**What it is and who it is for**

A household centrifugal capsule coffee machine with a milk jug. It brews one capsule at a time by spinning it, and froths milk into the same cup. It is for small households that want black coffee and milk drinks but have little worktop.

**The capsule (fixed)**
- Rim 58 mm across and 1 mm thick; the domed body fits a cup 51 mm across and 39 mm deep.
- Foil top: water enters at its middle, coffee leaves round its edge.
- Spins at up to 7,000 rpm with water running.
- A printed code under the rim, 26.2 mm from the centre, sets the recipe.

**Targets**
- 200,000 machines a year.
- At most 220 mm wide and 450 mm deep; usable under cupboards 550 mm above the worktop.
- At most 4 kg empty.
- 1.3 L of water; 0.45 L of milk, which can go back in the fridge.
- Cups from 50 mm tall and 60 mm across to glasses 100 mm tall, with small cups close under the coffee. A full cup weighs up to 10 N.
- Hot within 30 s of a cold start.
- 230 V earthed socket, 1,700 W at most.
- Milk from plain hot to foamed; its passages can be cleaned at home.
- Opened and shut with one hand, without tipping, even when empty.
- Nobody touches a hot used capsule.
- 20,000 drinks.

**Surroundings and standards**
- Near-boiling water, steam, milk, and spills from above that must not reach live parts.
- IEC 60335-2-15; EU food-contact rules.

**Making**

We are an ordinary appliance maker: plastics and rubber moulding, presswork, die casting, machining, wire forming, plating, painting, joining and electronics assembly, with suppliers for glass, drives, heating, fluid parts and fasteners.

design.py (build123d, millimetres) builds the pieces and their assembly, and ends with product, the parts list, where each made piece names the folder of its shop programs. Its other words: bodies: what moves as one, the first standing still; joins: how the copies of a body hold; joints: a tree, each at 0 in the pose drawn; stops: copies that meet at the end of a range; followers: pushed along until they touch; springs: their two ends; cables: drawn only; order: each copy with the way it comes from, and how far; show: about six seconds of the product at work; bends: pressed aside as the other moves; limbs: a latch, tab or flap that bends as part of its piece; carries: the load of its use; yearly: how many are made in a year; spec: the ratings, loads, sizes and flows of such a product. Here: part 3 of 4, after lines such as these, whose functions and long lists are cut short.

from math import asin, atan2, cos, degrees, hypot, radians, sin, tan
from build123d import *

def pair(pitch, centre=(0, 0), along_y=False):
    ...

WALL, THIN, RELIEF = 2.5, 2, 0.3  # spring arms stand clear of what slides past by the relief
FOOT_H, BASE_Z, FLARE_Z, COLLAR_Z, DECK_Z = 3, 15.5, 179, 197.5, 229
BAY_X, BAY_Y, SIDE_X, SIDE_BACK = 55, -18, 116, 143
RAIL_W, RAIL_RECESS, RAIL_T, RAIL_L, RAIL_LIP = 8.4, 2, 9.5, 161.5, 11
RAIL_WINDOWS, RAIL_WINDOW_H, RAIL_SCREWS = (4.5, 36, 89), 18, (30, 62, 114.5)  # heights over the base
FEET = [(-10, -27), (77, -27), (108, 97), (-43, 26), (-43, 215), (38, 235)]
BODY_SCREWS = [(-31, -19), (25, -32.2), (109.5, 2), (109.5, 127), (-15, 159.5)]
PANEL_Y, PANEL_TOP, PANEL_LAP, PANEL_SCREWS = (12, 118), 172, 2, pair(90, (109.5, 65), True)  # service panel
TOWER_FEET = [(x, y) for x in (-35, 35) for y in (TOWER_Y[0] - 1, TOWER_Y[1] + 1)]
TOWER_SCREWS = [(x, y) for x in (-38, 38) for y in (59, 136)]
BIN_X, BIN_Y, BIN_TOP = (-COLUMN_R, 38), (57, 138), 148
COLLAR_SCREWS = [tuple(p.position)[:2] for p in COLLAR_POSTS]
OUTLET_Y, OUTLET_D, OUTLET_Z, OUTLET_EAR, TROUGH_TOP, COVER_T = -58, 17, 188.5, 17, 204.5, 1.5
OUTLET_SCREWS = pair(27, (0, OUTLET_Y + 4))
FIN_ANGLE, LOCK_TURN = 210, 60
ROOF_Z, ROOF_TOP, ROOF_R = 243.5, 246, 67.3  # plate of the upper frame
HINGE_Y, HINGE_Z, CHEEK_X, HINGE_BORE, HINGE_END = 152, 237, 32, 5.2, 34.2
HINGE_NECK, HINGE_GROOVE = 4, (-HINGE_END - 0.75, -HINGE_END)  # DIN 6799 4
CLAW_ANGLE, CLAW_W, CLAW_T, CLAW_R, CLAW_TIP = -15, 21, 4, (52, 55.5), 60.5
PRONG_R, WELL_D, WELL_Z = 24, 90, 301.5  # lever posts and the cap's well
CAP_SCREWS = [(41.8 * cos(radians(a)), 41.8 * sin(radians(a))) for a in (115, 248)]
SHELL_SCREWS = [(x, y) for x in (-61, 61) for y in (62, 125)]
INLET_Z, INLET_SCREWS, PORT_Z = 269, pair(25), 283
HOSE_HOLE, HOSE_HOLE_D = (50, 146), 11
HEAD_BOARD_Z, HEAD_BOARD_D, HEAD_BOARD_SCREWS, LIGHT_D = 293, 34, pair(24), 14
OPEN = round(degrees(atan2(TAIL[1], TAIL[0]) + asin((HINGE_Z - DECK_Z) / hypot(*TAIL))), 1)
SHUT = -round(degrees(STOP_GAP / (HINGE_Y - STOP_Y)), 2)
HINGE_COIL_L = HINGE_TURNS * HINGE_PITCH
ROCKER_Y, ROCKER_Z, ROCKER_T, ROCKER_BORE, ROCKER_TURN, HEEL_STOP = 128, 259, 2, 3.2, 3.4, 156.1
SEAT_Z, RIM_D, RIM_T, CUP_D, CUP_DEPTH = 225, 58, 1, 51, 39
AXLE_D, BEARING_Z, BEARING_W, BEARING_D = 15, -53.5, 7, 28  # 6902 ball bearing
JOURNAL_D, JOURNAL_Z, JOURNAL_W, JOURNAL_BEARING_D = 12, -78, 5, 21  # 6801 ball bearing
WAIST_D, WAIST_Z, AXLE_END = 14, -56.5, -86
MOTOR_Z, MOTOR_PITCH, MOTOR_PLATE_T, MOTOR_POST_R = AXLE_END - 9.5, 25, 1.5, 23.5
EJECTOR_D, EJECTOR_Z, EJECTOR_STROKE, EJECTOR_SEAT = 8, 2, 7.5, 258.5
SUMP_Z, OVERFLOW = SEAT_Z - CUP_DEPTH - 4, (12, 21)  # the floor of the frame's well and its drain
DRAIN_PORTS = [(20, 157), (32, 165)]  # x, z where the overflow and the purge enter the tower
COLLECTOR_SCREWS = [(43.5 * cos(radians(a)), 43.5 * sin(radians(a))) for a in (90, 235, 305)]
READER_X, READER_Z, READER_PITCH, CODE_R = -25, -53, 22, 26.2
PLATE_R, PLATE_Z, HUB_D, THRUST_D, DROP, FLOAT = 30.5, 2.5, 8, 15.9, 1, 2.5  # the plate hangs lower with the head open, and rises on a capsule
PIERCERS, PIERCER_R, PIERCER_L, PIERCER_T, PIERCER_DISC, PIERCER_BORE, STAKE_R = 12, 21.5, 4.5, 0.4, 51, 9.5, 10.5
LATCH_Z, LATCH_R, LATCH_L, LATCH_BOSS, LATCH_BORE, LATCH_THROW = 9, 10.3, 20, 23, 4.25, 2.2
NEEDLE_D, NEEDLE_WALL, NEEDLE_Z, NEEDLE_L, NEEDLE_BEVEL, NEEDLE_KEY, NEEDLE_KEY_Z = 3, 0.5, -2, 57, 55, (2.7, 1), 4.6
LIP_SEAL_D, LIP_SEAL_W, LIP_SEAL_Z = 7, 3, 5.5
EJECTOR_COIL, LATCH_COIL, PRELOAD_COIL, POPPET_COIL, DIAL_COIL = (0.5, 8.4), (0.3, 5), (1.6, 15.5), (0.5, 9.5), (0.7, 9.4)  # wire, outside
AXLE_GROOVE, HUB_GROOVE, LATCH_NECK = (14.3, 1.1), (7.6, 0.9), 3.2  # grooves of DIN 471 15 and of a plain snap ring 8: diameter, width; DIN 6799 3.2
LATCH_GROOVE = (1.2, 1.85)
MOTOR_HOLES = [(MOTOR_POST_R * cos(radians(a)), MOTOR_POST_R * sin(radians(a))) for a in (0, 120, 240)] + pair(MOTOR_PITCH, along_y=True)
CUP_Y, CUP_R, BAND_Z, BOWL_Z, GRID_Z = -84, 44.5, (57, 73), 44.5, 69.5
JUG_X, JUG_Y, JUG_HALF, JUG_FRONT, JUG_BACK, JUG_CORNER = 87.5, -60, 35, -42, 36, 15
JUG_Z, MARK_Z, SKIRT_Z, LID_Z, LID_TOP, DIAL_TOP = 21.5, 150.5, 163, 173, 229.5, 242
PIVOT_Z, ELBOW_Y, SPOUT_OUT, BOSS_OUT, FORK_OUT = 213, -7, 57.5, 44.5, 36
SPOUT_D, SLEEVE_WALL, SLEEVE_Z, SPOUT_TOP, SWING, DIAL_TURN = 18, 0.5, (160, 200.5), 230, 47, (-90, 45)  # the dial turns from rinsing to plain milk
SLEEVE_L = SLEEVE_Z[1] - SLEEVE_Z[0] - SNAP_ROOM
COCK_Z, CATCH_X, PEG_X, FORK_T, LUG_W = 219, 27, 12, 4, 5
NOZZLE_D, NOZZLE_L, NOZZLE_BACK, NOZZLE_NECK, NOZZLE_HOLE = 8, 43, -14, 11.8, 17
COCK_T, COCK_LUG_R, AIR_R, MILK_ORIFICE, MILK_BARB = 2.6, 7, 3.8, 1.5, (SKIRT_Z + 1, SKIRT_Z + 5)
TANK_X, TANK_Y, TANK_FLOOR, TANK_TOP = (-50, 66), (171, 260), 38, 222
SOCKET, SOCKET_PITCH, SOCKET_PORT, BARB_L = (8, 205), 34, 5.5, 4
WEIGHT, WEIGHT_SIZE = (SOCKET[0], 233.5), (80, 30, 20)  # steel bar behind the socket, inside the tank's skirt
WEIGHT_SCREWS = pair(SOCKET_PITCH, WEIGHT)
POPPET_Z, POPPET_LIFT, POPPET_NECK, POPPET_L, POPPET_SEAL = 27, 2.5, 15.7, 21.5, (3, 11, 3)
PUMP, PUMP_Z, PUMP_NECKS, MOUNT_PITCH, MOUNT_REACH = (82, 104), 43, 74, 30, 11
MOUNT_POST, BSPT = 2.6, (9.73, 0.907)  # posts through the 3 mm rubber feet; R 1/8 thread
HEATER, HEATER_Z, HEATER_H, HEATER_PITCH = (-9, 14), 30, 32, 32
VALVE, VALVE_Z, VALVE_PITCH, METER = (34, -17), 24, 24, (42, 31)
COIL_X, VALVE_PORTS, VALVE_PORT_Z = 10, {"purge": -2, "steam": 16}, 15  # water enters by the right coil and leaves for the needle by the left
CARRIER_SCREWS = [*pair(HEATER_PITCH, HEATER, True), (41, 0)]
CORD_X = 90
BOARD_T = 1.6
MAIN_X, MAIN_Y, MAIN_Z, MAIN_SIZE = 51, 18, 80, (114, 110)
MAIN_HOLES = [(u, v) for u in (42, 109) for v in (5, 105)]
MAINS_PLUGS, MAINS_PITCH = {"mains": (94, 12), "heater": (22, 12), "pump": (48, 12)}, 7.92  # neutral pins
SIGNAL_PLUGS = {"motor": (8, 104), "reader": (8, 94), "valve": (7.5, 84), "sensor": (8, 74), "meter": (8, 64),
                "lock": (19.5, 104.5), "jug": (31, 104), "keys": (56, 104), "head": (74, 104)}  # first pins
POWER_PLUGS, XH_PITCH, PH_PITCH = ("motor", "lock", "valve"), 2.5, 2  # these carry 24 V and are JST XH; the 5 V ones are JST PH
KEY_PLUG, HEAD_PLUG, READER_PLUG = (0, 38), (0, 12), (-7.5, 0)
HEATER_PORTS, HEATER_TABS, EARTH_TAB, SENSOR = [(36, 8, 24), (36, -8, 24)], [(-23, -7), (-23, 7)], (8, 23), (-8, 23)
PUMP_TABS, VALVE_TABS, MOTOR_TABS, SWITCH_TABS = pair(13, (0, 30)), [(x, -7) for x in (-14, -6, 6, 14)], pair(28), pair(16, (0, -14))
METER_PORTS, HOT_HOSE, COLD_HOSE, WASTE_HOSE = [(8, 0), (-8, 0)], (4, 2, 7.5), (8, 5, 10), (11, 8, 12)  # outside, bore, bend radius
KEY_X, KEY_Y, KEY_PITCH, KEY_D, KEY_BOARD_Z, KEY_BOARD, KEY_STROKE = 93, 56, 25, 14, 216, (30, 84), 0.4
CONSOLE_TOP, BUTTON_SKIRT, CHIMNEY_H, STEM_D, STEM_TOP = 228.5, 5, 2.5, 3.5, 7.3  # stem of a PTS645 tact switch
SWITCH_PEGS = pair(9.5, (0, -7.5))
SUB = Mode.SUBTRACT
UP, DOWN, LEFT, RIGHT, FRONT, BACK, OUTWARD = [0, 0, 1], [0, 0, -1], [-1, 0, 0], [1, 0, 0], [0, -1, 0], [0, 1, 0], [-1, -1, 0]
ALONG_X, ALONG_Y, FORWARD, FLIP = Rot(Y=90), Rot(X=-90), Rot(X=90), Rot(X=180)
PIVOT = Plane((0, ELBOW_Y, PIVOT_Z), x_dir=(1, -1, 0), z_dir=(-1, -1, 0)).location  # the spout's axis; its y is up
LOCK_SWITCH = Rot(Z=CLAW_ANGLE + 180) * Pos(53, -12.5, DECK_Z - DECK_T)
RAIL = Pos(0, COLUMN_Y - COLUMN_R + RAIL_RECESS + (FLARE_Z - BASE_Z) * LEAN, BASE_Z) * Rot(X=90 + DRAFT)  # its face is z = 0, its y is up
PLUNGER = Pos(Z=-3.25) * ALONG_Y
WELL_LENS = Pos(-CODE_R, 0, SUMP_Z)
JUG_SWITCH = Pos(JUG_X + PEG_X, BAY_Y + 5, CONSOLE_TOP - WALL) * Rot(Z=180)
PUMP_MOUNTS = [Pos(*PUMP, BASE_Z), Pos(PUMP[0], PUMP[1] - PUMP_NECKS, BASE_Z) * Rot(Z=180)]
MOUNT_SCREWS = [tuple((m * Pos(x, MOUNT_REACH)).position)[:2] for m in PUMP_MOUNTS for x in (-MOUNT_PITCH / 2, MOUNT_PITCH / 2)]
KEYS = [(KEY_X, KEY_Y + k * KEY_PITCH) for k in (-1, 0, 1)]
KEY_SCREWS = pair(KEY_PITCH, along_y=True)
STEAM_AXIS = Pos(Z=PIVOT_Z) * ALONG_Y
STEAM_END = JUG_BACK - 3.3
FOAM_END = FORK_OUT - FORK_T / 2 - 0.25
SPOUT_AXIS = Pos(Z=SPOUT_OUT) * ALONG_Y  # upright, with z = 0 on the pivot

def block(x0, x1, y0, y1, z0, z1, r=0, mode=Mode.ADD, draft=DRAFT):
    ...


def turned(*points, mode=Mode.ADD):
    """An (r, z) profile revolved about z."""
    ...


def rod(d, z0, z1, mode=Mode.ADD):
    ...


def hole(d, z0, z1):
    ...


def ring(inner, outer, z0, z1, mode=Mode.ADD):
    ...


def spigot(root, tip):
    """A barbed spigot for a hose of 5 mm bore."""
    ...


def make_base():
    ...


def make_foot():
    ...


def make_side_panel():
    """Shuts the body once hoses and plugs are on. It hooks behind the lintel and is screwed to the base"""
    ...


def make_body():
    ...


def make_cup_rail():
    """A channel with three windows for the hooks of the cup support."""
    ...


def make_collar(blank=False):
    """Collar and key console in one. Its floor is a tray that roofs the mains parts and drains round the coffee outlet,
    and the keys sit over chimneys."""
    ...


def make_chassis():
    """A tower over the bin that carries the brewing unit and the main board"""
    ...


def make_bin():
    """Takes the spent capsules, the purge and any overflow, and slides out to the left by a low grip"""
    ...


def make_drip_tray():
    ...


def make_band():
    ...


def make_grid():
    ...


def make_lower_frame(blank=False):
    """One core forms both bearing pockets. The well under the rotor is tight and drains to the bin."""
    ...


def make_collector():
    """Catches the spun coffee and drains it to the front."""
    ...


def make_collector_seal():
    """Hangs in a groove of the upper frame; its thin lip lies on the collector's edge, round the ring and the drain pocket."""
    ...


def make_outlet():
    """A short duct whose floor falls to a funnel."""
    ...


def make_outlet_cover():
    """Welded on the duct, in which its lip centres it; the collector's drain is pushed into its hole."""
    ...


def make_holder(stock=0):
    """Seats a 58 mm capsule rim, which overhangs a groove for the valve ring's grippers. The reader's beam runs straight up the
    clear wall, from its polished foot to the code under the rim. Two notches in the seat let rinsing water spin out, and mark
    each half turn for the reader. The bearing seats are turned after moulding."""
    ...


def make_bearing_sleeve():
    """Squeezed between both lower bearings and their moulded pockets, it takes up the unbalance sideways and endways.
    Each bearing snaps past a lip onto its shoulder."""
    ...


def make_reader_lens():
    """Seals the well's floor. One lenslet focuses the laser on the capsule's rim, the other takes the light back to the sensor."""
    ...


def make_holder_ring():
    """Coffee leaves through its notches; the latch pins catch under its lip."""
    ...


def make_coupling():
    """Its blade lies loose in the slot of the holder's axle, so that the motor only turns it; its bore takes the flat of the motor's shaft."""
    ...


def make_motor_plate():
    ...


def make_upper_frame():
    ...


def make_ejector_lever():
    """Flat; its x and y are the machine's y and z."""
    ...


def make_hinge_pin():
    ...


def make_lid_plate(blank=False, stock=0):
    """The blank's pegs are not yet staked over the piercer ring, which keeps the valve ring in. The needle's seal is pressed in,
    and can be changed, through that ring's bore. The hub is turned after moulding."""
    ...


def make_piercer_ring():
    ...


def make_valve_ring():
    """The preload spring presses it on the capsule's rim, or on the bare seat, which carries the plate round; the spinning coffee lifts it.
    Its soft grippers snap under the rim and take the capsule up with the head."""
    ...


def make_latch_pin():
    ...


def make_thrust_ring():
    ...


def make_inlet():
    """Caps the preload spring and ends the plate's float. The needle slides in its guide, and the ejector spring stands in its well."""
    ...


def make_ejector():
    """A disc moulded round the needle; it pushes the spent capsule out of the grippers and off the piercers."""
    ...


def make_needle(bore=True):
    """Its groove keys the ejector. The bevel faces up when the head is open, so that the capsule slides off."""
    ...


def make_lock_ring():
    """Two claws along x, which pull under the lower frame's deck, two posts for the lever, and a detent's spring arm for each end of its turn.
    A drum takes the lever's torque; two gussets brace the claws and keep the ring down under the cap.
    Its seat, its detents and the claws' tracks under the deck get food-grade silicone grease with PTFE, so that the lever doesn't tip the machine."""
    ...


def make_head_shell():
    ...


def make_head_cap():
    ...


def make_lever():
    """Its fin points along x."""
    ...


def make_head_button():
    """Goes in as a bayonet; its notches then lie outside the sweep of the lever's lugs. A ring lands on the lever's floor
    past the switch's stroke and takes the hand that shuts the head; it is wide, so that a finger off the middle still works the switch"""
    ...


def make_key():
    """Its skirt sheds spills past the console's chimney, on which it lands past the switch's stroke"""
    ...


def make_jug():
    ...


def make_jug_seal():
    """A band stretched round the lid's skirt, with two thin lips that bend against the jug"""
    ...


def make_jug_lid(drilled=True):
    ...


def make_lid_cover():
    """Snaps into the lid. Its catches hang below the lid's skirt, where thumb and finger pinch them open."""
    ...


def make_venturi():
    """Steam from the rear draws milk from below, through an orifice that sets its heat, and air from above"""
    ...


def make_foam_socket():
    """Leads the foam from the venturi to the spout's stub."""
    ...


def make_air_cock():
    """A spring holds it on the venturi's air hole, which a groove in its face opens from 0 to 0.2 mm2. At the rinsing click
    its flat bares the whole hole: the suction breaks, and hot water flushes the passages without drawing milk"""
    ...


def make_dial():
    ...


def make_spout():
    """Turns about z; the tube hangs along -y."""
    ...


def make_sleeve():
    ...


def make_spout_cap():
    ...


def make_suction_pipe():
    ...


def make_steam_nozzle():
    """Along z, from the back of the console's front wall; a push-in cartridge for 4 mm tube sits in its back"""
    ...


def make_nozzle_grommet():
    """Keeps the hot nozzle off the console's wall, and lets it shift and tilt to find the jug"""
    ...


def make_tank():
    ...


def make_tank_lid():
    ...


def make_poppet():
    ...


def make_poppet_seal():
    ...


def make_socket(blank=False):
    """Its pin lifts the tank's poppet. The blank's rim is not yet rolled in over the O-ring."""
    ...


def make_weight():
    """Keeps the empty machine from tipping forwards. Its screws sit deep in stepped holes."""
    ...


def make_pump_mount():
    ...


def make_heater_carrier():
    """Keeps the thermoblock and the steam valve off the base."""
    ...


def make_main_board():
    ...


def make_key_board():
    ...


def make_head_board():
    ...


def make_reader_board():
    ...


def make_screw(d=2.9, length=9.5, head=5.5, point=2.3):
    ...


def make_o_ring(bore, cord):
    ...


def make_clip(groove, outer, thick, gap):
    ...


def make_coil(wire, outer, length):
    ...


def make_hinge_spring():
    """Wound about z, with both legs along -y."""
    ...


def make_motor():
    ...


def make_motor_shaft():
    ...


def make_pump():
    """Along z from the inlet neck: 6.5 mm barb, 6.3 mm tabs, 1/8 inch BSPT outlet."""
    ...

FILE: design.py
def make_elbow(stud=False):
    """Takes a 4 mm tube along y, and along -z the needle or, with its stud, the pump's outlet."""
    with BuildPart() as elbow:
        turned((0, -11), (4.5, -11), (4.5, 4.5, 2), (0, 4.5))
        if stud:
            rod(BSPT[0], -13, -6.5)
        hole(NEEDLE_D, -13, SEAT_Z + NEEDLE_Z + NEEDLE_L - PORT_Z)
        with Locations(ALONG_Y):
            rod(8.4, 3, 16)
            hole(HOT_HOSE[0], 6, 16)
            hole(2.2, 0, 6)
        hole(2.4, -4, 1.3)
    return elbow.part

def make_heater():
    with BuildPart() as heater:
        turned((0, 0), (30, 0, 3), (30, HEATER_H, 3), (0, HEATER_H))
        with Locations(pair(HEATER_PITCH)):
            hole(4, 0, 10)
        with Locations([Pos(port) * ALONG_X for port in HEATER_PORTS]):
            rod(7, -12, 0)
            hole(HOT_HOSE[0], -8, 0)
            hole(3, -50, 0)
        with Locations(Pos(-12, 0, HEATER_PORTS[0][2]) * ALONG_Y):
            hole(2.8, -8, 8)
        with Locations(*HEATER_TABS, EARTH_TAB):
            block(-0.4, 0.4, -3.15, 3.15, HEATER_H, HEATER_H + 9, draft=0)
        with Locations(SENSOR):
            rod(6, HEATER_H, HEATER_H + 5)
    return heater.part


def make_valve():
    with BuildPart() as valve:
        block(-20, 20, -11, 11, 0, 22, 2, draft=0)
        with Locations(pair(2 * COIL_X)):
            block(-9.5, 9.5, -10, 10, 22, 52, 4, draft=0)
            rod(7, 52, 60)
            hole(4, VALVE_PORT_Z, 60)
        with Locations([Pos(x, 0, VALVE_PORT_Z) * ALONG_Y for x in VALVE_PORTS.values()]):
            rod(7, 0, 20)
            hole(4, 0, 20)
        with Locations(Pos(Z=VALVE_PORT_Z) * ALONG_X):
            hole(4.4, -COIL_X - 2.5, 18.5)
        with Locations(pair(VALVE_PITCH)):
            hole(3, 0, 9)
        with Locations(VALVE_TABS):
            block(-2.4, 2.4, -0.4, 0.4, 52, 59, draft=0)
    return valve.part


def make_lip_seal():
    with BuildPart() as seal:
        r, outer, w = NEEDLE_D / 2 - 0.03, LIP_SEAL_D / 2 + 0.03, LIP_SEAL_W
        turned((r, 0), (r + 0.5, 0), (r + 0.7, w - 1), (outer - 0.6, w - 1), (outer - 0.6, 0), (outer, 0), (outer, w), (r + 0.25, w), (r, 1))
    return seal.part


def make_meter():
    with BuildPart() as meter:
        turned((0, -9), (2, -9), (3.1, -6.5), (3.1, -6), (2.5, -6), (2.5, 0), (15, 0), (15, 20, 2), (0, 20))
        block(-0.9, 0.9, -4, 4, -9, 0, mode=SUB, draft=0)  # split snap peg
        with Locations(METER_PORTS):
            spigot(20, 32)
            hole(3.6, 8, 32)
        with Locations(Pos(Z=10) * ALONG_X):
            hole(4, -10, 10)
        block(-4, 4, 7, 12, 20, 26, draft=0)
    return meter.part


def make_microswitch():
    """Hangs below z = 0, with its plunger along y."""
    with BuildPart() as switch:
        block(-10, 10, -10, 0, -6.5, 0, draft=0)
        with Locations(SWITCH_PEGS):
            hole(2.35, -6.5, 0)
        with Locations(PLUNGER):
            hole(2.6, -4, 0)
        with Locations(SWITCH_TABS):
            block(-0.25, 0.25, 0, 4, -4.6, -1.9, draft=0)
    return switch.part


def make_tact_switch():
    with BuildPart() as switch:
        block(-3, 3, -3, 3, 0, 3.5, draft=0)
        hole(STEM_D + 0.1, 1, 3.5)
    return switch.part


def make_grommet():
    with BuildPart() as grommet:
        block(-7, 7, -4, 4, 0, 12, draft=0)
        block(-8, 8, -1.4, 1.4, 0, 13, mode=SUB, draft=0)
        block(-4.9, 4.9, -1.4, 1.4, 0, 10, draft=0)
        with Locations(Pos(Z=5) * ALONG_Y):
            hole(6.5, -4, 4)
    return grommet.part


def make_hose(size, first, lead, via, last, tail):
    """Leaves its first port straight for lead, passes the corners of via, and enters its last port straight for tail."""
    (d, bore, bend), (a, out), (b, back) = size, first, last
    with BuildPart() as hose:
        with BuildLine():
            FilletPolyline(a, a + out * lead, *via, b + back * tail, b, radius=bend)
        with BuildSketch(Plane(a, z_dir=out)):
            Circle(d / 2)
            Circle(bore / 2, mode=SUB)
        sweep()
    return hose.part

def make_plug():
    with BuildPart() as plug:
        turned((0, 0), (5, 0), (7, 16), (18.5, 26, 6), (18.5, 48), (0, 48))
        with Locations(pair(19)):
            turned((0, 48), (2.4, 48), (2.4, 67, 2), (0, 67))
    return plug.part

SEAT, JUG, CUP, HINGE = Pos(Z=SEAT_Z), Pos(JUG_X, JUG_Y), Pos(Y=CUP_Y), Pos(0, HINGE_Y, HINGE_Z)
MAIN_BOARD = Pos(MAIN_X, MAIN_Y, MAIN_Z) * Plane.YZ.location
KEY_BOARD_AT, HEAD_BOARD_AT = Pos(KEY_X, KEY_Y, KEY_BOARD_Z - BOARD_T), Pos(Z=HEAD_BOARD_Z - BOARD_T)
READER_AT = SEAT * Pos(READER_X, 0, READER_Z - BOARD_T)
PUMP_AT, HEATER_AT, VALVE_AT, METER_AT = Pos(*PUMP, PUMP_Z) * FORWARD, Pos(*HEATER, HEATER_Z), Pos(*VALVE, VALVE_Z), Pos(*METER, BASE_Z)
NOZZLE_AT, PLUG_AT = Pos(JUG_X, BAY_Y + WALL, PIVOT_Z) * FORWARD, Pos(CORD_X + 5, 260, 18.5) * ALONG_Y
PUMP_ELBOW, NEEDLE_ELBOW = PUMP_AT * Pos(Z=108.5), Pos(Z=PORT_Z) * Rot(Z=-20)
ROCKER_AT, EJECTOR_SPRING = Pos(0, ROCKER_Y, ROCKER_Z), PORT_Z - 11 - EJECTOR_SEAT
BUTTONS = [Pos(Z=HEAD_BOARD_Z), *[Pos(x, y, KEY_BOARD_Z) for x, y in KEYS]]
LATCHES = [SEAT * Rot(Z=a) * Pos(LATCH_R, 0, LATCH_Z) * ALONG_X for a in (0, 180)]
LATCH_SPRING = LATCH_BOSS - LATCH_R - 1.8
PRELOAD_Z, POPPET_SPRING_Z, DIAL_SPRING = ROOF_TOP + 5 + THIN, POPPET_Z + 1.5, LID_TOP - THIN - COCK_Z - COCK_T


def end(place, x, y, z, way=UP):
    """A terminal or port of a placed part, and the way out of it."""
    return (place * Pos(x, y, z)).position, (place * Pos(*way)).position - place.position


HOSES = {  # from the tank through meter, pump, thermoblock and valve to the jug, and two drains to the bin
    "Tank hose": (COLD_HOSE, end(Pos(*SOCKET, BASE_Z), 0, -15, SOCKET_PORT, FRONT), 37, [(50, 153, 21), (50, 53, 21), (50, 53, 59)],
                  end(METER_AT, *METER_PORTS[0], 21), 22.5),
    "Meter hose": (COLD_HOSE, end(METER_AT, *METER_PORTS[1], 21), 34.5, [(53, 47, 71), (53, PUMP[1] + 30.5, 71)], end(PUMP_AT, 0, 0, -9, DOWN), 21.5),
    "Pump hose": (HOT_HOSE, end(PUMP_ELBOW, 0, 6, 0, BACK), 25, [(68, 22, 74)], end(HEATER_AT * Pos(X=-8), *HEATER_PORTS[0], RIGHT), 49),
    "Heater hose": (HOT_HOSE, end(HEATER_AT * Pos(X=-8), *HEATER_PORTS[1], RIGHT), 25, [(44, 6, 98)], end(VALVE_AT, COIL_X, 0, 52), 22),
    "Steam hose": (HOT_HOSE, end(VALVE_AT, VALVE_PORTS["steam"], 12, VALVE_PORT_Z, BACK), 17, [(58, 8, 100), (JUG_X, 8, 180)],
                   end(NOZZLE_AT, 0, 0, NOZZLE_BACK + 9, DOWN), 18.5),
    "Purge hose": (HOT_HOSE, end(VALVE_AT, VALVE_PORTS["purge"], 12, VALVE_PORT_Z, BACK), 19, [(32, 14, 95), (32, 36, 120), (32, 36, DRAIN_PORTS[1][1])],
                   end(Pos(), DRAIN_PORTS[1][0], BIN_Y[0] + 8, BIN_TOP + 3), DRAIN_PORTS[1][1] - BIN_TOP - 3),
    "Overflow hose": (WASTE_HOSE, end(Pos(), *OVERFLOW, SUMP_Z - 3, DOWN), 21, [], end(Pos(), DRAIN_PORTS[0][0], BIN_Y[0] + 5, DRAIN_PORTS[0][1], FRONT), 18)}


def above(points, z):
    return [Pos(p[0], p[1], z) for p in points]


def below(points, z):
    return [place * FLIP for place in above(points, z)]


if __name__ == "__main__":
    screw, short_screw, rail_screw, underside = make_screw(length=13), make_screw(), make_screw(2.2, 9.5, 4.2, 1.8), BASE_Z - WALL
    m3x6, m3x10, m4x10 = make_screw(3, 6, 5.6, 0.4), make_screw(3, 10, 5.6, 0.4), make_screw(4, 10, 8, 0.5)
    foot, mount, key, switch, tact = make_foot(), make_pump_mount(), make_key(), make_microswitch(), make_tact_switch()
    plunger, stem, latch_pin = rod(2.5, -3, 2), rod(STEM_D, 1 + KEY_STROKE, STEM_TOP), make_latch_pin()
    latch_spring, latch_clip = make_coil(*LATCH_COIL, LATCH_SPRING), make_clip(LATCH_NECK, 7, 0.6, 2.7)
    washer, wave3, wave4 = ring(4.3, 9, 0, 0.8), ring(3.2, 7, 0, 0.5), ring(4.3, 9, 0, 0.5)
    assembly = Compound(children=[
        Pos() * make_base(),  # Base-1
        *[p * foot for p in above(FEET, 0)],  # Foot
        Pos() * make_chassis(),  # Chassis-1
        *[p * screw for p in below(TOWER_FEET, underside)],  # Chassis screw
        MAIN_BOARD * make_main_board(),  # Main board-1
        *[MAIN_BOARD * p * short_screw for p in above(MAIN_HOLES, BOARD_T)],  # Main board screw
        Pos() * make_heater_carrier(),  # Heater carrier-1
        HEATER_AT * make_heater(),  # Thermoblock-1
        *[HEATER_AT * p * wave4 for p in below(pair(HEATER_PITCH), -WALL)],  # Thermoblock washer
        *[HEATER_AT * p * m4x10 for p in below(pair(HEATER_PITCH), -WALL - 0.5)],  # Thermoblock screw
        *[p * screw for p in below(CARRIER_SCREWS, underside)],  # Carrier screw
        PUMP_AT * make_pump(),  # Pump-1
        *[p * mount for p in PUMP_MOUNTS],  # Pump mount
        PUMP_ELBOW * make_elbow(stud=True),  # Pump elbow-1
        *[p * washer for p in above(MOUNT_SCREWS, BASE_Z + MOUNT_POST)],  # Mount washer
        *[p * screw for p in above(MOUNT_SCREWS, BASE_Z + MOUNT_POST + 0.8)],  # Mount screw
        VALVE_AT * make_valve(),  # Valve-1
        *[VALVE_AT * p * wave3 for p in below(pair(VALVE_PITCH), -WALL)],  # Valve washer
        *[VALVE_AT * p * m3x10 for p in below(pair(VALVE_PITCH), -WALL - 0.5)],  # Valve screw
        METER_AT * make_meter(),  # Flow meter-1
        Pos(*SOCKET, BASE_Z) * make_socket(),  # Tank socket-1
        Pos(*SOCKET, BASE_Z + 17.75) * make_o_ring(16, 2),  # Socket O-ring-1
        *[p * screw for p in above(pair(SOCKET_PITCH, SOCKET), BASE_Z + WALL)],  # Socket screw
        Pos(*WEIGHT, BASE_Z) * make_weight(),  # Weight-1
        *[p * screw for p in above(WEIGHT_SCREWS, BASE_Z + WALL)],  # Weight screw
        Pos(CORD_X, SIDE_BACK - 2.9, BASE_Z) * make_grommet(),  # Cord grommet-1
        PLUG_AT * make_plug(),  # Mains plug-1
        Pos() * make_body(),  # Body-1
        *[p * screw for p in below(BODY_SCREWS, underside)],  # Body screw
        Pos() * make_side_panel(),  # Side panel-1
        *[p * screw for p in below(PANEL_SCREWS, underside)],  # Panel screw
        RAIL * make_cup_rail(),  # Cup rail-1
        *[RAIL * p * rail_screw for p in below([(0, y) for y in RAIL_SCREWS], -RAIL_T - THIN)],  # Rail screw
        Pos() * make_collar(),  # Collar-1
        KEY_BOARD_AT * make_key_board(),  # Key board-1
        *[KEY_BOARD_AT * p * short_screw for p in below(KEY_SCREWS, 0)],  # Key board screw
        *[p * tact for p in BUTTONS],  # Tact switch
        *[p * stem for p in BUTTONS],  # Tact stem
        *[p * key for p in BUTTONS[1:]],  # Key
        *[p * switch for p in (LOCK_SWITCH, JUG_SWITCH)],  # Microswitch
        *[p * PLUNGER * plunger for p in (LOCK_SWITCH, JUG_SWITCH)],  # Switch plunger
        NOZZLE_AT * make_steam_nozzle(),  # Steam nozzle-1
        NOZZLE_AT * ring(HOT_HOSE[0], 8, NOZZLE_BACK, NOZZLE_BACK + 7),  # Nozzle cartridge-1
        NOZZLE_AT * make_nozzle_grommet(),  # Nozzle grommet-1
        Pos() * make_hose(*HOSES["Tank hose"]),  # Tank hose-1
        Pos() * make_hose(*HOSES["Meter hose"]),  # Meter hose-1
        Pos() * make_hose(*HOSES["Pump hose"]),  # Pump hose-1
        Pos() * make_hose(*HOSES["Heater hose"]),  # Heater hose-1
        Pos() * make_hose(*HOSES["Steam hose"]),  # Steam hose-1
        Pos() * make_hose(*HOSES["Purge hose"]),  # Purge hose-1
        Pos() * make_hose(*HOSES["Overflow hose"]),  # Overflow hose-1
        Pos() * make_lower_frame(),  # Lower frame-1
        *[p * screw for p in above(TOWER_SCREWS + COLLAR_SCREWS, DECK_Z)],  # Frame screw
        WELL_LENS * make_reader_lens(),  # Reader lens-1
        READER_AT * make_reader_board(),  # Reader board-1
        *[READER_AT * p * short_screw for p in below(pair(READER_PITCH, along_y=True), 0)],  # Reader screw
        SEAT * make_collector(),  # Collector-1
        *[p * screw for p in above(COLLECTOR_SCREWS, DECK_Z + THIN)],  # Collector screw
        Pos() * make_outlet(),  # Coffee outlet-1
        Pos() * make_outlet_cover(),  # Outlet cover-1
        *[p * screw for p in below(OUTLET_SCREWS, TROUGH_TOP - THIN)],  # Outlet screw
        SEAT * make_holder(),  # Capsule holder-1
        SEAT * make_holder_ring(),  # Holder ring-1
        SEAT * Pos(Z=BEARING_Z) * ring(AXLE_D, 19.2, 0, BEARING_W),  # Lower bearing inner-1
        SEAT * Pos(Z=BEARING_Z) * ring(19.6, BEARING_D, 0, BEARING_W),  # Lower bearing outer-1
        SEAT * Pos(Z=JOURNAL_Z) * ring(JOURNAL_D, 15, 0, JOURNAL_W),  # Tail bearing inner-1
        SEAT * Pos(Z=JOURNAL_Z) * ring(15.4, JOURNAL_BEARING_D, 0, JOURNAL_W),  # Tail bearing outer-1
        SEAT * make_bearing_sleeve(),  # Bearing sleeve-1
        SEAT * Pos(Z=BEARING_Z - 1) * make_clip(AXLE_GROOVE[0], 17.1, 1, 2),  # Axle circlip-1
        SEAT * Pos(Z=AXLE_END - 0.5) * make_coupling(),  # Coupling-1
        SEAT * Pos(Z=MOTOR_Z) * make_motor(),  # Motor-1
        SEAT * Pos(Z=MOTOR_Z) * make_motor_shaft(),  # Motor shaft-1
        SEAT * Pos(Z=MOTOR_Z) * make_motor_plate(),  # Motor plate-1
        *[SEAT * p * wave3 for p in above(MOTOR_HOLES[3:], MOTOR_Z + MOTOR_PLATE_T)],  # Motor washer
        *[SEAT * p * m3x6 for p in above(MOTOR_HOLES[3:], MOTOR_Z + MOTOR_PLATE_T + 0.5)],  # Motor screw
        *[SEAT * p * short_screw for p in below(MOTOR_HOLES[:3], MOTOR_Z)],  # Motor plate screw
        Pos() * make_upper_frame(),  # Upper frame-1
        Pos() * make_collector_seal(),  # Collector seal-1
        HINGE * ALONG_X * make_hinge_pin(),  # Hinge pin-1
        HINGE * ALONG_X * Pos(Z=HINGE_GROOVE[0]) * make_clip(HINGE_NECK, 9, 0.7, 3.3),  # Hinge clip-1
        HINGE * Pos(X=-HINGE_COIL_L / 2) * ALONG_X * make_hinge_spring(),  # Opening spring-1
        SEAT * make_lid_plate(),  # Lid plate-1
        SEAT * Pos(Z=PLATE_Z - PIERCER_T) * make_piercer_ring(),  # Piercer ring-1
        SEAT * make_valve_ring(),  # Valve ring-1
        SEAT * Pos(Z=LIP_SEAL_Z) * make_lip_seal(),  # Needle seal-1
        *[p * latch_pin for p in LATCHES],  # Latch pin
        *[p * Pos(Z=1.8) * latch_spring for p in LATCHES],  # Latch spring
        *[p * Pos(Z=LATCH_GROOVE[0]) * latch_clip for p in LATCHES],  # Latch clip
        Pos(Z=ROOF_TOP) * ring(HUB_D, 10.6, 0, 5),  # Upper bearing inner-1
        Pos(Z=ROOF_TOP) * ring(11, 16, 0, 5),  # Upper bearing outer-1
        Pos(Z=ROOF_TOP + 5) * make_clip(HUB_GROOVE[0], 9.6, 0.8, 1.5),  # Hub circlip-1
        Pos(Z=ROOF_TOP + 5) * make_thrust_ring(),  # Thrust ring-1
        Pos(Z=PRELOAD_Z) * make_coil(*PRELOAD_COIL, INLET_Z - PRELOAD_Z),  # Preload spring-1
        Pos(Z=INLET_Z) * make_inlet(),  # Water inlet-1
        SEAT * Pos(Z=NEEDLE_Z) * make_needle(),  # Needle-1
        NEEDLE_ELBOW * make_elbow(),  # Needle elbow-1
        SEAT * make_ejector(),  # Ejector-1
        Pos(Z=EJECTOR_SEAT) * make_coil(*EJECTOR_COIL, EJECTOR_SPRING),  # Ejector spring-1
        Pos(X=-ROCKER_T / 2) * Plane.YZ.location * make_ejector_lever(),  # Ejector lever-1
        ROCKER_AT * ALONG_X * ring(1.8, 3.04, -6, 6),  # Ejector pin-1
        *[p * screw for p in above(INLET_SCREWS, INLET_Z + WALL)],  # Inlet screw
        Rot(Z=CLAW_ANGLE) * make_lock_ring(),  # Lock ring-1

        Pos() * make_head_shell(),  # Head shell-1
        *[p * screw for p in above(SHELL_SCREWS, ROOF_TOP + WALL)],  # Shell screw
        Pos() * make_head_cap(),  # Head cap-1
        HEAD_BOARD_AT * make_head_board(),  # Head board-1
        *[HEAD_BOARD_AT * p * short_screw for p in below(HEAD_BOARD_SCREWS, 0)],  # Head board screw

        *[p * screw for p in above(CAP_SCREWS, WELL_Z)],  # Cap screw
        Rot(Z=FIN_ANGLE) * make_lever(),  # Lock lever-1
        *[Rot(Z=CLAW_ANGLE) * p * screw for p in above(pair(2 * PRONG_R), WELL_Z + 0.5 + WALL)],  # Lever screw
        BUTTONS[0] * make_head_button(),  # Head button-1
        Pos() * make_bin(),  # Capsule bin-1
        Pos() * make_tank(),  # Tank-1
        Pos() * make_tank_lid(),  # Tank lid-1
        Pos(*SOCKET, POPPET_Z) * make_poppet(),  # Poppet-1
        Pos(*SOCKET, POPPET_SPRING_Z) * make_coil(*POPPET_COIL, TANK_FLOOR - POPPET_SPRING_Z),  # Poppet spring-1
        Pos(*SOCKET, POPPET_Z + POPPET_NECK) * make_poppet_seal(),  # Poppet seal-1
        JUG * make_jug(),  # Jug-1
        JUG * make_jug_lid(),  # Jug lid-1
        JUG * make_jug_seal(),  # Jug seal-1
        JUG * make_lid_cover(),  # Lid cover-1
        JUG * make_venturi(),  # Venturi-1
        JUG * PIVOT * make_foam_socket(),  # Foam socket-1
        JUG * STEAM_AXIS * Pos(Z=STEAM_END - 1.4) * make_o_ring(7.5, 1.5),  # Steam O-ring-1
        JUG * PIVOT * Pos(Z=FOAM_END - 1.4) * make_o_ring(11.5, 1.5),  # Spout O-ring-1
        JUG * Pos(Z=JUG_Z + 5) * make_suction_pipe(),  # Suction pipe-1
        JUG * Pos(Z=COCK_Z) * make_air_cock(),  # Air cock-1
        JUG * Pos(Z=COCK_Z + COCK_T) * make_coil(*DIAL_COIL, DIAL_SPRING),  # Dial spring-1
        JUG * Pos(Z=LID_TOP + 0.5) * make_dial(),  # Foam dial-1
        JUG * PIVOT * make_spout(),  # Milk spout-1
        JUG * PIVOT * SPOUT_AXIS * Pos(Z=SLEEVE_Z[1] - SLEEVE_L - PIVOT_Z) * make_sleeve(),  # Spout sleeve-1
        JUG * PIVOT * SPOUT_AXIS * Pos(Z=SPOUT_TOP - PIVOT_Z) * Rot(Z=-90) * make_spout_cap(),  # Spout cap-1
        CUP * make_drip_tray(),  # Drip tray-1
        CUP * make_band(),  # Tray band-1
        CUP * Pos(Z=GRID_Z) * make_grid(),  # Cup grid-1
    ])

BLACK, GLOSS, STEEL = "#2b2b2e plastic", "#141416 plastic", "stainless steel"


def at(place, x=0, y=0, z=0):
    return [round(v, 2) for v in (place * Pos(x, y, z)).position]


def copies(name, count):
    return [f"{name}-{k + 1}" for k in range(count)]


def one(*names):
    return [f"{name}-1" for name in names]


def put(names, way=None, travel=30, **more):
    return {"put": [names] if isinstance(names, str) else names, **({"from": way, "travel": travel} if way else {}), **more}


def group(name, *steps):
    return {"group": name, "steps": list(steps)}


def joint(name, kind, on, moves, point, axis, span=None, **more):
    return {"name": name, "type": kind, "on": on, "moves": moves, "at": point, "axis": axis, **({"range": span} if span else {}), **more}


MADE = {  # material and finish
    "Base": ("ABS V0", BLACK), "Body": ("ABS V0", BLACK), "Collar": ("ABS V0", BLACK), "Foot": ("rubber EPDM", "black rubber"),
    "Chassis": ("PP V0", BLACK), "Capsule bin": ("PP", BLACK), "Heater carrier": ("PPS-GF40", "brown plastic"),
    "Pump mount": ("rubber EPDM", "black rubber"), "Tank socket": ("PP", BLACK), "Key": ("acetal (POM)", GLOSS), "Steam nozzle": ("PPS-GF40", BLACK),
    "Main board": ("FR4", "green plastic"), "Key board": ("FR4", "green plastic"), "Head board": ("FR4", "green plastic"),
    "Reader board": ("FR4", "green plastic"), "Lower frame": ("PA6-GF30", GLOSS), "Upper frame": ("PA6-GF30", GLOSS),
    "Lock ring": ("acetal (POM)", GLOSS), "Collector": ("PP", GLOSS), "Coffee outlet": ("PP", GLOSS),
    "Collector seal": ("silicone", "black rubber"), "Bearing sleeve": ("rubber EPDM", "black rubber"), "Hinge pin": ("stainless steel 304", STEEL),
    "Capsule holder": ("PPSU", "#8a6a3c translucent plastic"), "Holder ring": ("PPSU", "#8a6a3c plastic"), "Ejector": ("PPS-GF40", "brown plastic"),
    "Ejector lever": ("galvanised steel DX51D", "zinc steel"), "Reader lens": ("copolyester", "clear"), "Outlet cover": ("PP", GLOSS),
    "Side panel": ("ABS V0", BLACK), "Nozzle grommet": ("silicone", "black rubber"),
    "Ejector spring": ("stainless steel 304", STEEL), "Coupling": ("acetal (POM)", "white plastic"),
    "Motor plate": ("galvanised steel DX51D", "zinc steel"), "Opening spring": ("stainless spring steel 301", STEEL),
    "Lid plate": ("PPS-GF40", BLACK), "Piercer ring": ("stainless steel 304", STEEL), "Valve ring": ("silicone", "grey rubber"),
    "Latch pin": ("stainless steel 304", STEEL), "Latch spring": ("stainless steel 304", STEEL), "Thrust ring": ("PA6-GF30", BLACK),
    "Preload spring": ("stainless steel 304", STEEL), "Water inlet": ("PPS-GF40", "brown plastic"), "Needle": ("stainless steel 304", STEEL),
    "Head shell": ("ABS", BLACK), "Head cap": ("ABS", "#4a4e58 plastic"), "Lock lever": ("ABS", "chrome"),
    "Head button": ("acetal (POM)", "#44474e translucent plastic"),
    "Tank": ("SAN", "clear"), "Tank lid": ("PP", BLACK), "Poppet": ("PP", "white plastic"), "Poppet spring": ("stainless steel 304", STEEL),
    "Poppet seal": ("silicone", "white rubber"), "Jug": ("copolyester", "#8f91a0 frosted plastic"), "Jug lid": ("PP", BLACK),
    "Jug seal": ("silicone", "grey rubber"), "Lid cover": ("PP", BLACK), "Venturi": ("PPSU", BLACK), "Foam socket": ("PPSU", BLACK),
    "Suction pipe": ("silicone", "white rubber"), "Air cock": ("acetal (POM)", BLACK), "Dial spring": ("stainless steel 304", STEEL),
    "Foam dial": ("acetal (POM)", "#44474e plastic"), "Milk spout": ("PP", BLACK),
    "Spout sleeve": ("stainless steel 304", STEEL), "Spout cap": ("PP", BLACK), "Drip tray": ("ABS", GLOSS), "Tray band": ("ABS", "chrome"),
    "Cup grid": ("PP", BLACK), "Cup rail": ("ABS", GLOSS), "Weight": ("steel S235", "zinc steel")}
SCREWS = {"Chassis": 4, "Carrier": 3, "Mount": 4, "Socket": 2, "Body": 5, "Panel": 2, "Frame": 8, "Collector": 3, "Outlet": 2,
          "Inlet": 2, "Shell": 4, "Cap": 2, "Lever": 2, "Weight": 2}
SHORT_SCREWS = {"Main board": 4, "Key board": 2, "Head board": 2, "Reader": 2, "Motor plate": 3}
MOTOR, TACT = "DC motor 24 V 18 W, 7000 rpm", "tact switch 6 x 6 x 7.3"
MICROSWITCH = "long-stroke microswitch 20 x 10 x 6.5, 30 V 2 A, switches after 1 of its 3 mm"


def screws(name, way, count=2):
    return put(copies(f"{name} screw", (SCREWS | SHORT_SCREWS).get(name, count)), way, 15)


def tapped(d, pitch, points, z0, z1):
    return [{"male": False, "d": d, "pitch": pitch, "from": [x, y, z0], "to": [x, y, z1]} for x, y in points]


def unit(name, finish, material, grams, **more):
    return {"bought": name, "finish": finish, "material": material, "grams": grams, **more}


pieces = {name: {"folder": name.lower().replace(" ", "_"), "material": m, "finish": f} for name, (m, f) in MADE.items()}
for name in ("Lid plate", "Lower frame", "Collar", "Tank socket"):
    pieces[name]["set"] = True
pieces.update({
    **{f"{name} screw": {"bought": f"TAPPING 2.9x{length}", "material": "stainless steel 304", "finish": "blackened steel"}
       for names, length in ((SCREWS, 13), (SHORT_SCREWS, 9.5)) for name in names},
    **{name: {"bought": size, "material": "stainless steel 304"} for name, size in {
        "Rail screw": "TAPPING 2.2x9.5", "Thermoblock screw": "ISO7045 M4x10", "Valve screw": "ISO7045 M3x10", "Motor screw": "ISO7045 M3x6",
        "Thermoblock washer": "DIN137 M4", "Motor washer": "DIN137 M3", "Mount washer": "ISO7089 M4", "Valve washer": "DIN137 M3",
        "Hinge clip": "DIN6799 4", "Latch clip": "DIN6799 3.2"}.items()},
    **{name: {"bought": f"silicone hose {size[0]} x {size[1]}", "material": "silicone", "finish": "white rubber", "flexible": True} if size != HOT_HOSE
       else {"bought": "PTFE tube 4 x 2, bent hot", "material": "PTFE", "finish": "white plastic", "flexible": True} for name, (size, *_) in HOSES.items()},
    "Pump elbow": unit("push-in elbow with collet and O-ring, R 1/8 to 4 mm tube", BLACK, "PPSU", 3,
                       threads=[{"male": True, "d": BSPT[0], "pitch": BSPT[1], "from": [0, 0, -6.5], "to": [0, 0, -13]}]),
    "Needle elbow": unit("push-in elbow with collets and O-rings, 3 mm to 4 mm tube", BLACK, "PPSU", 2),
    "Nozzle cartridge": unit("barbed push-in cartridge with collet and O-rings for 4 mm tube, 150 C", STEEL, "stainless steel 316", 2),
    "Ejector pin": unit("slotted spring pin ISO 8752 3 x 12", STEEL, "stainless spring steel 301", 0.4),
    "Needle seal": unit("spring-energised PTFE rotary lip seal 3 x 7 x 3, food grade, runs dry", "white plastic", "PTFE", 0.2),
    "Axle circlip": unit("spiral retaining ring without lugs, 1.4 x 1, for the groove of DIN 471 15", STEEL, "stainless spring steel 301", 0.5, flexible=True),
    "Hub circlip": unit("plain snap ring without lugs for an 8 mm shaft", STEEL, "stainless spring steel 301", 0.2, flexible=True),
    # All bearings are sealed, with light grease. Only the one that shuts the well has lips that touch; the motor can't turn standard rubbing seals.
    **{f"{name} bearing {race}": {"bought": f"BEARING {size}", "material": "stainless steel 420", "seals": seals} for name, size, seals in (
        ("Lower", 6902, "2RSL, low friction"), ("Tail", 6801, "2RZ, non-contact"), ("Upper", 688, "2RZ, non-contact")) for race in ("inner", "outer")},
    **{f"{name} O-ring": {"bought": f"ORING {size}", "material": rubber} for name, size, rubber in (
        ("Socket", "16x2", "silicone"), ("Steam", "7.5x1.5", "rubber EPDM"), ("Spout", "11.5x1.5", "silicone"))},
    "Motor": unit(MOTOR, "zinc steel", "steel", 220, threads=tapped(3, 0.5, MOTOR_HOLES[3:], 0, -6)),
    "Motor shaft": unit(MOTOR, "steel", "steel", 1.4),
    "Pump": unit("solenoid pump 230 V 35 W with diode, 4 bar bypass valve and thermal fuse", "#b0403c plastic", "PA6-GF30", 430,
                 threads=tapped(*BSPT, [(0, 0)], 102, 93)),
    "Thermoblock": unit("thermoblock 230 V 1440 W with stainless coil, push-in ports, NTC sensor, thermostat and two thermal fuses",
                        "aluminium", "aluminium A380", 300, threads=tapped(4, 0.7, pair(HEATER_PITCH), 0, 10)),
    "Valve": unit("twin 3-way solenoid valve 24 V 2 x 4 W with push-in ports: coffee, steam or, at rest, purge", BLACK, "PPS-GF40", 160,
                  threads=tapped(3, 0.5, pair(VALVE_PITCH), 0, 9)),
    "Flow meter": unit("turbine flow meter 5 V", "white plastic", "acetal (POM)", 15),
    "Microswitch": unit(MICROSWITCH, BLACK, "PBT-GF30", 2), "Switch plunger": unit(MICROSWITCH, "red plastic", "PBT-GF30", 0.1),
    "Tact switch": unit(TACT, BLACK, "PA6", 0.3), "Tact stem": unit(TACT, BLACK, "PA6", 0.1),
    "Cord grommet": unit("strain relief grommet and cord clamp for 6.5 mm cord", "black rubber", "TPE", 2),
    "Mains plug": unit("earthed plug CEE 7/7, 250 V 16 A", BLACK, "PVC", 45)})


def route(first, via, last):
    """Points and headings from one end to the other."""
    points = [first[0], *map(Vector, via), last[0]]
    return list(zip(points, [first[1], *[(b - a).normalized() for a, b in zip(points, points[2:])], -last[1]]))


def cable(d, colour, points):
    return {"d": d, "finish": f"{colour} rubber",
            "through": [["head" if p.Z > HINGE_Z else "frame", at(Pos(p)), [round(v, 2) for v in way]] for p, way in points]}


def mains(name, pin):
    u, v = MAINS_PLUGS[name]
    return end(MAIN_BOARD, u, v + pin * MAINS_PITCH, 10)


def signal(name, pin):
    u, v = SIGNAL_PLUGS[name]
    return end(MAIN_BOARD, u + pin * (XH_PITCH if name in POWER_PLUGS else PH_PITCH), v, 7)


def cores(d, colours, plug, via, tabs):
    """Wires side by side, from the pins of a plug on the main board to a part's terminals."""
    pin, lead = (mains, 20) if plug in MAINS_PLUGS else (signal, 6)
    return [cable(d, colours[k], route(pin(plug, k), [pin(plug, k)[0] + (lead, 0, 0), *[Vector(p) + Vector(0.4, 0.5, 0.8) * d * k for p in via]], tab))
            for k, tab in enumerate(tabs)]


def pins(board, plug, angle, count):
    return [end(board * Pos(*plug) * Rot(Z=angle), k - (count - 1) / 2, -2, 3, FRONT) for k in range(count)]


# Cord and wires
CORD_END, MAINS, LOW = end(Pos(CORD_X, SIDE_BACK, BASE_Z), 0, -8, 5, FRONT), ("blue", "brown"), ("red", "black", "yellow", "white")
cables = [
    cable(6.5, "black", route((CORD_END[0], Vector(BACK)), [(CORD_X, 145, BASE_Z + 5), (CORD_X, 200, 5)], end(PLUG_AT, 0, 0, 0, DOWN))),
    cable(HOT_HOSE[0], "white", route(end(VALVE_AT, -COIL_X, 0, 54), [(25, -18, 105), (36, -12, 135), (46, 12, 162), (47.5, 60, 168), (47.5, 118, 168), (48, 142, 185),
                                                                        *[(48, HOSE_HOLE[1], z) for z in (208, 237, 252)], (40, 105, 275), (15, 42, PORT_Z)],
                                      end(NEEDLE_ELBOW, 0, 8, 0, BACK))),
    *cores(2.6, MAINS, "mains", [(97, 122, 72), (97, 125, 30)], [CORD_END] * 2),
    cable(2.6, "green", route(CORD_END, [(102, 125, 32), (104, 115, 76), (98, 45, 82), (74, 13, 79), (50, 15, 79), (36, 24, 80), (10, 36, 84)], end(HEATER_AT, *EARTH_TAB, HEATER_H + 9))),
    *cores(2.6, MAINS, "heater", [(88, 26, 92), (74, 13, 85), (52, 13.5, 85), (38, 24, 87), (10, 32, 92), (-24, 24, 90)],
           [end(HEATER_AT, *tab, HEATER_H + 9) for tab in HEATER_TABS]),
    *cores(2, MAINS, "pump", [(88, 78, 90), (83, 83, 78)], [end(PUMP_AT, *tab, 33, DOWN) for tab in PUMP_TABS]),
    *cores(1.5, LOW, "motor", [(60, 14, 180), (40, 16, 152), (23, 23, 130), (14, 22, 95), (2, 17, 76)],
           [end(SEAT * Pos(Z=MOTOR_Z), *tab, -53, BACK) for tab in MOTOR_TABS]),
    *cores(1.5, LOW, "valve", [(62, 12, 156), (51, -14, 126), (35, -28, 103)], [end(VALVE_AT, *tab, 59) for tab in VALVE_TABS]),
    *cores(1.2, LOW, "lock", [(58, 42, 193), (40, 44, 193), (0, 44, 191), (-34, 26, 188), (-42, 13, 198), (-46, 22, 208), (-43, 48, 213)],
           [end(LOCK_SWITCH, *tab, -3.25, FRONT) for tab in SWITCH_TABS]),
    *cores(1.2, LOW, "jug", [(75, 45, 184), (99, 12, 200), (99, 8, 216)], [end(JUG_SWITCH, *tab, -3.25, FRONT) for tab in SWITCH_TABS]),
    *cores(1, LOW, "sensor", [(63, 17, 148), (42, 11, 135), (10, 42, 110)], [end(HEATER_AT, *p, HEATER_H + 5) for p in pair(2, SENSOR)]),
    *cores(1, LOW, "meter", [(63, 18, 138), (44, 12, 120), (36, 44, 85)], [end(METER_AT, x, 9.5, 26) for x in (-2, 0, 2)]),
    *cores(1, LOW, "reader", [(64, 17, 172), (44, 12, 168), (15, 38, 165), (-30, 28, 168), (-43, 6, 173)], pins(READER_AT, READER_PLUG, -90, 3)),
    *cores(1, LOW, "keys", [(80, 92, 188), (93, 108, 210)], pins(KEY_BOARD_AT, KEY_PLUG, 180, 4)),
    *cores(1, LOW, "head", [(65, 110, 186), (57, 138, 188), *[(52.5, HOSE_HOLE[1], z) for z in (206, 222, 237, 252)], (42, 105, 280), (5, 35, 292)],
           pins(HEAD_BOARD_AT, HEAD_PLUG, 180, 3))]

CAPS = ["Head button-1", *copies("Key", 3)]
product = {
    "name": "Centrifugal capsule coffee machine with milk jug",
    "yearly": 200000,
    "pieces": pieces,
    "bodies": {
        "frame": ["Base-1"],
        "rotor": one("Capsule holder", "Holder ring", "Lower bearing inner", "Tail bearing inner", "Axle circlip", "Coupling", "Motor shaft"),
        "ejector": one("Ejector", "Needle", "Needle elbow"), "rocker": ["Ejector lever-1"],
        "head": one("Upper frame", "Collector seal", "Water inlet", "Ejector spring", "Ejector pin", "Preload spring", "Head shell", "Head cap", "Head board", "Tact switch")
        + copies("Inlet screw", 2) + copies("Shell screw", 4) + copies("Cap screw", 2) + copies("Head board screw", 2),
        "lock": one("Lock ring", "Lock lever") + copies("Lever screw", 2),
        "float": one("Upper bearing outer", "Thrust ring"),
        "plate": one("Lid plate", "Piercer ring", "Valve ring", "Needle seal", "Upper bearing inner", "Hub circlip") + copies("Latch spring", 2),
        **{f"latch {k}": [f"Latch pin-{k}", f"Latch clip-{k}"] for k in (1, 2)},
        **{f"button {k}": [cap, f"Tact stem-{k}"] for k, cap in enumerate(CAPS, 1)},
        "lock plunger": ["Switch plunger-1"], "jug plunger": ["Switch plunger-2"],
        "bin": ["Capsule bin-1"], "tank": one("Tank", "Tank lid", "Poppet spring"), "poppet": one("Poppet", "Poppet seal"),
        "jug": one("Jug", "Jug lid", "Jug seal", "Lid cover", "Venturi", "Foam socket", "Steam O-ring", "Spout O-ring", "Dial spring", "Suction pipe"),
        "dial": one("Air cock", "Foam dial"), "spout": one("Milk spout", "Spout sleeve", "Spout cap")},

    "joins": [
        *[[foot, "Base-1", "press"] for foot in copies("Foot", len(FEET))],
        *[[mount, "Pump-1", "press"] for mount in copies("Pump mount", 2)],
        *[[cap, f"Tact stem-{k}", "press"] for k, cap in enumerate(CAPS, 1)],
        *[[f"Tact switch-{k}", "Head board-1" if k == 1 else "Key board-1", "solder"] for k in (1, 2, 3, 4)],
        *[[f"Latch clip-{k}", f"Latch pin-{k}", "snap"] for k in (1, 2)],
        ["Lower frame-1", "Microswitch-1", "stake"], ["Collar-1", "Microswitch-2", "stake"],
        *[[*one(hose, port), "snap"] for hose, ports in (  # the suction hoses stretch over barbs
            ("Tank hose", ("Tank socket", "Flow meter")), ("Meter hose", ("Flow meter", "Pump"))) for port in ports],
        *[[*one(tube, port), "press"] for tube, ports in (  # push-in ports grip with a collet and seal with an O-ring
            ("Pump hose", ("Pump elbow", "Thermoblock")), ("Heater hose", ("Thermoblock", "Valve")), ("Steam hose", ("Valve", "Nozzle cartridge")),
            ("Purge hose", ("Valve",)), ("Needle", ("Needle elbow",))) for port in ports],
        ["Drip tray-1", "Cup rail-1", "rests"],  # it hangs by its hooks in any of the three windows
        *[[*one(a, b), how] for a, b, how in (
            ("Flow meter", "Base", "snap"), ("Nozzle cartridge", "Steam nozzle", "press"), ("Hinge clip", "Hinge pin", "snap"),
            ("Bearing sleeve", "Lower frame", "press"), ("Lower bearing outer", "Bearing sleeve", "press"), ("Lower bearing inner", "Capsule holder", "press"),
            ("Axle circlip", "Capsule holder", "snap"), ("Holder ring", "Capsule holder", "weld"), ("Ejector pin", "Upper frame", "press"),
            ("Tail bearing outer", "Bearing sleeve", "press"), ("Tail bearing inner", "Capsule holder", "press"), ("Reader lens", "Lower frame", "glue"),
            ("Overflow hose", "Lower frame", "press"), ("Outlet cover", "Coffee outlet", "weld"), ("Outlet cover", "Collector", "press"),
            ("Nozzle grommet", "Collar", "snap"), ("Steam nozzle", "Nozzle grommet", "snap"), ("Needle seal", "Lid plate", "press"),
            ("Coupling", "Motor shaft", "press"), ("Lid plate", "Piercer ring", "stake"), ("Valve ring", "Lid plate", "press"),
            ("Upper bearing inner", "Lid plate", "press"), ("Hub circlip", "Lid plate", "snap"), ("Ejector", "Needle", "overmould"),
            ("Collector seal", "Upper frame", "press"), ("Tank lid", "Tank", "rests"), ("Poppet seal", "Poppet", "snap"),
            ("Jug seal", "Jug lid", "press"), ("Jug seal", "Jug", "press"), ("Lid cover", "Jug lid", "snap"), ("Foam socket", "Venturi", "weld"),
            ("Suction pipe", "Venturi", "press"), ("Foam dial", "Air cock", "press"), ("Spout sleeve", "Milk spout", "snap"),
            ("Spout cap", "Milk spout", "weld"), ("Tray band", "Drip tray", "snap"), ("Cup grid", "Drip tray", "rests"))]],

    "joints": [
        joint("head", "hinge", "frame", "head", at(HINGE), LEFT, [SHUT, OPEN], after={"lock": LOCK_TURN}),
        joint("lock", "hinge", "head", "lock", at(SEAT), UP, [0, LOCK_TURN], holds_by=["lock detent", "Upper frame-1"]),
        joint("rotor", "hinge", "frame", "rotor", at(SEAT), UP),
        joint("rocker", "hinge", "head", "rocker", at(ROCKER_AT), RIGHT, [0, ROCKER_TURN]),
        joint("ejector", "slide", "head", "ejector", at(SEAT, z=EJECTOR_Z), UP, [-EJECTOR_STROKE, 0]),
        joint("float", "slide", "head", "float", [0, 0, ROOF_TOP], UP, [-DROP, FLOAT]),
        joint("plate", "hinge", "float", "plate", [0, 0, ROOF_TOP], UP),  # with the head shut, the valve ring is a face clutch on the rotor
        *[joint(f"latch {k}", "slide", "plate", f"latch {k}", at(p), way, [0, LATCH_THROW]) for k, p, way in zip((1, 2), LATCHES, (RIGHT, LEFT))],
        *[joint(f"button {k}", "slide", "head" if k == 1 else "frame", f"button {k}", at(p), UP, [-KEY_STROKE, 0],
                holds_by=[f"Tact stem-{k}", f"Tact switch-{k}"]) for k, p in enumerate(BUTTONS, 1)],  # the switch's own dome returns it
        joint("lock plunger", "slide", "frame", "lock plunger", at(LOCK_SWITCH * PLUNGER), at(Rot(Z=CLAW_ANGLE + 180), y=100), [-1, 2]),
        joint("jug plunger", "slide", "frame", "jug plunger", at(JUG_SWITCH * PLUNGER), FRONT, [-1, 2]),
        joint("bin", "slide", "frame", "bin", [0, sum(BIN_Y) / 2, BASE_Z], LEFT, [0, 95], comes_out=True, holds_by=["bin catch", "Capsule bin-1"]),
        joint("tank", "slide", "frame", "tank", [*SOCKET, TANK_FLOOR], UP, [0, 25], comes_out=True),
        joint("poppet", "slide", "tank", "poppet", [*SOCKET, POPPET_Z], UP, [-POPPET_LIFT, 0]),
        joint("jug", "slide", "frame", "jug", at(NOZZLE_AT), FRONT, [0, 50], comes_out=True, holds_by=["jug catch", "Jug-1"]),
        joint("dial", "hinge", "jug", "dial", at(JUG, z=LID_TOP), UP, list(DIAL_TURN), holds_by=["dial detent", "Foam dial-1"]),
        joint("spout", "hinge", "jug", "spout", at(JUG * PIVOT, z=BOSS_OUT), OUTWARD, [-SWING, SWING], holds_by=one("Spout O-ring", "Milk spout"))],
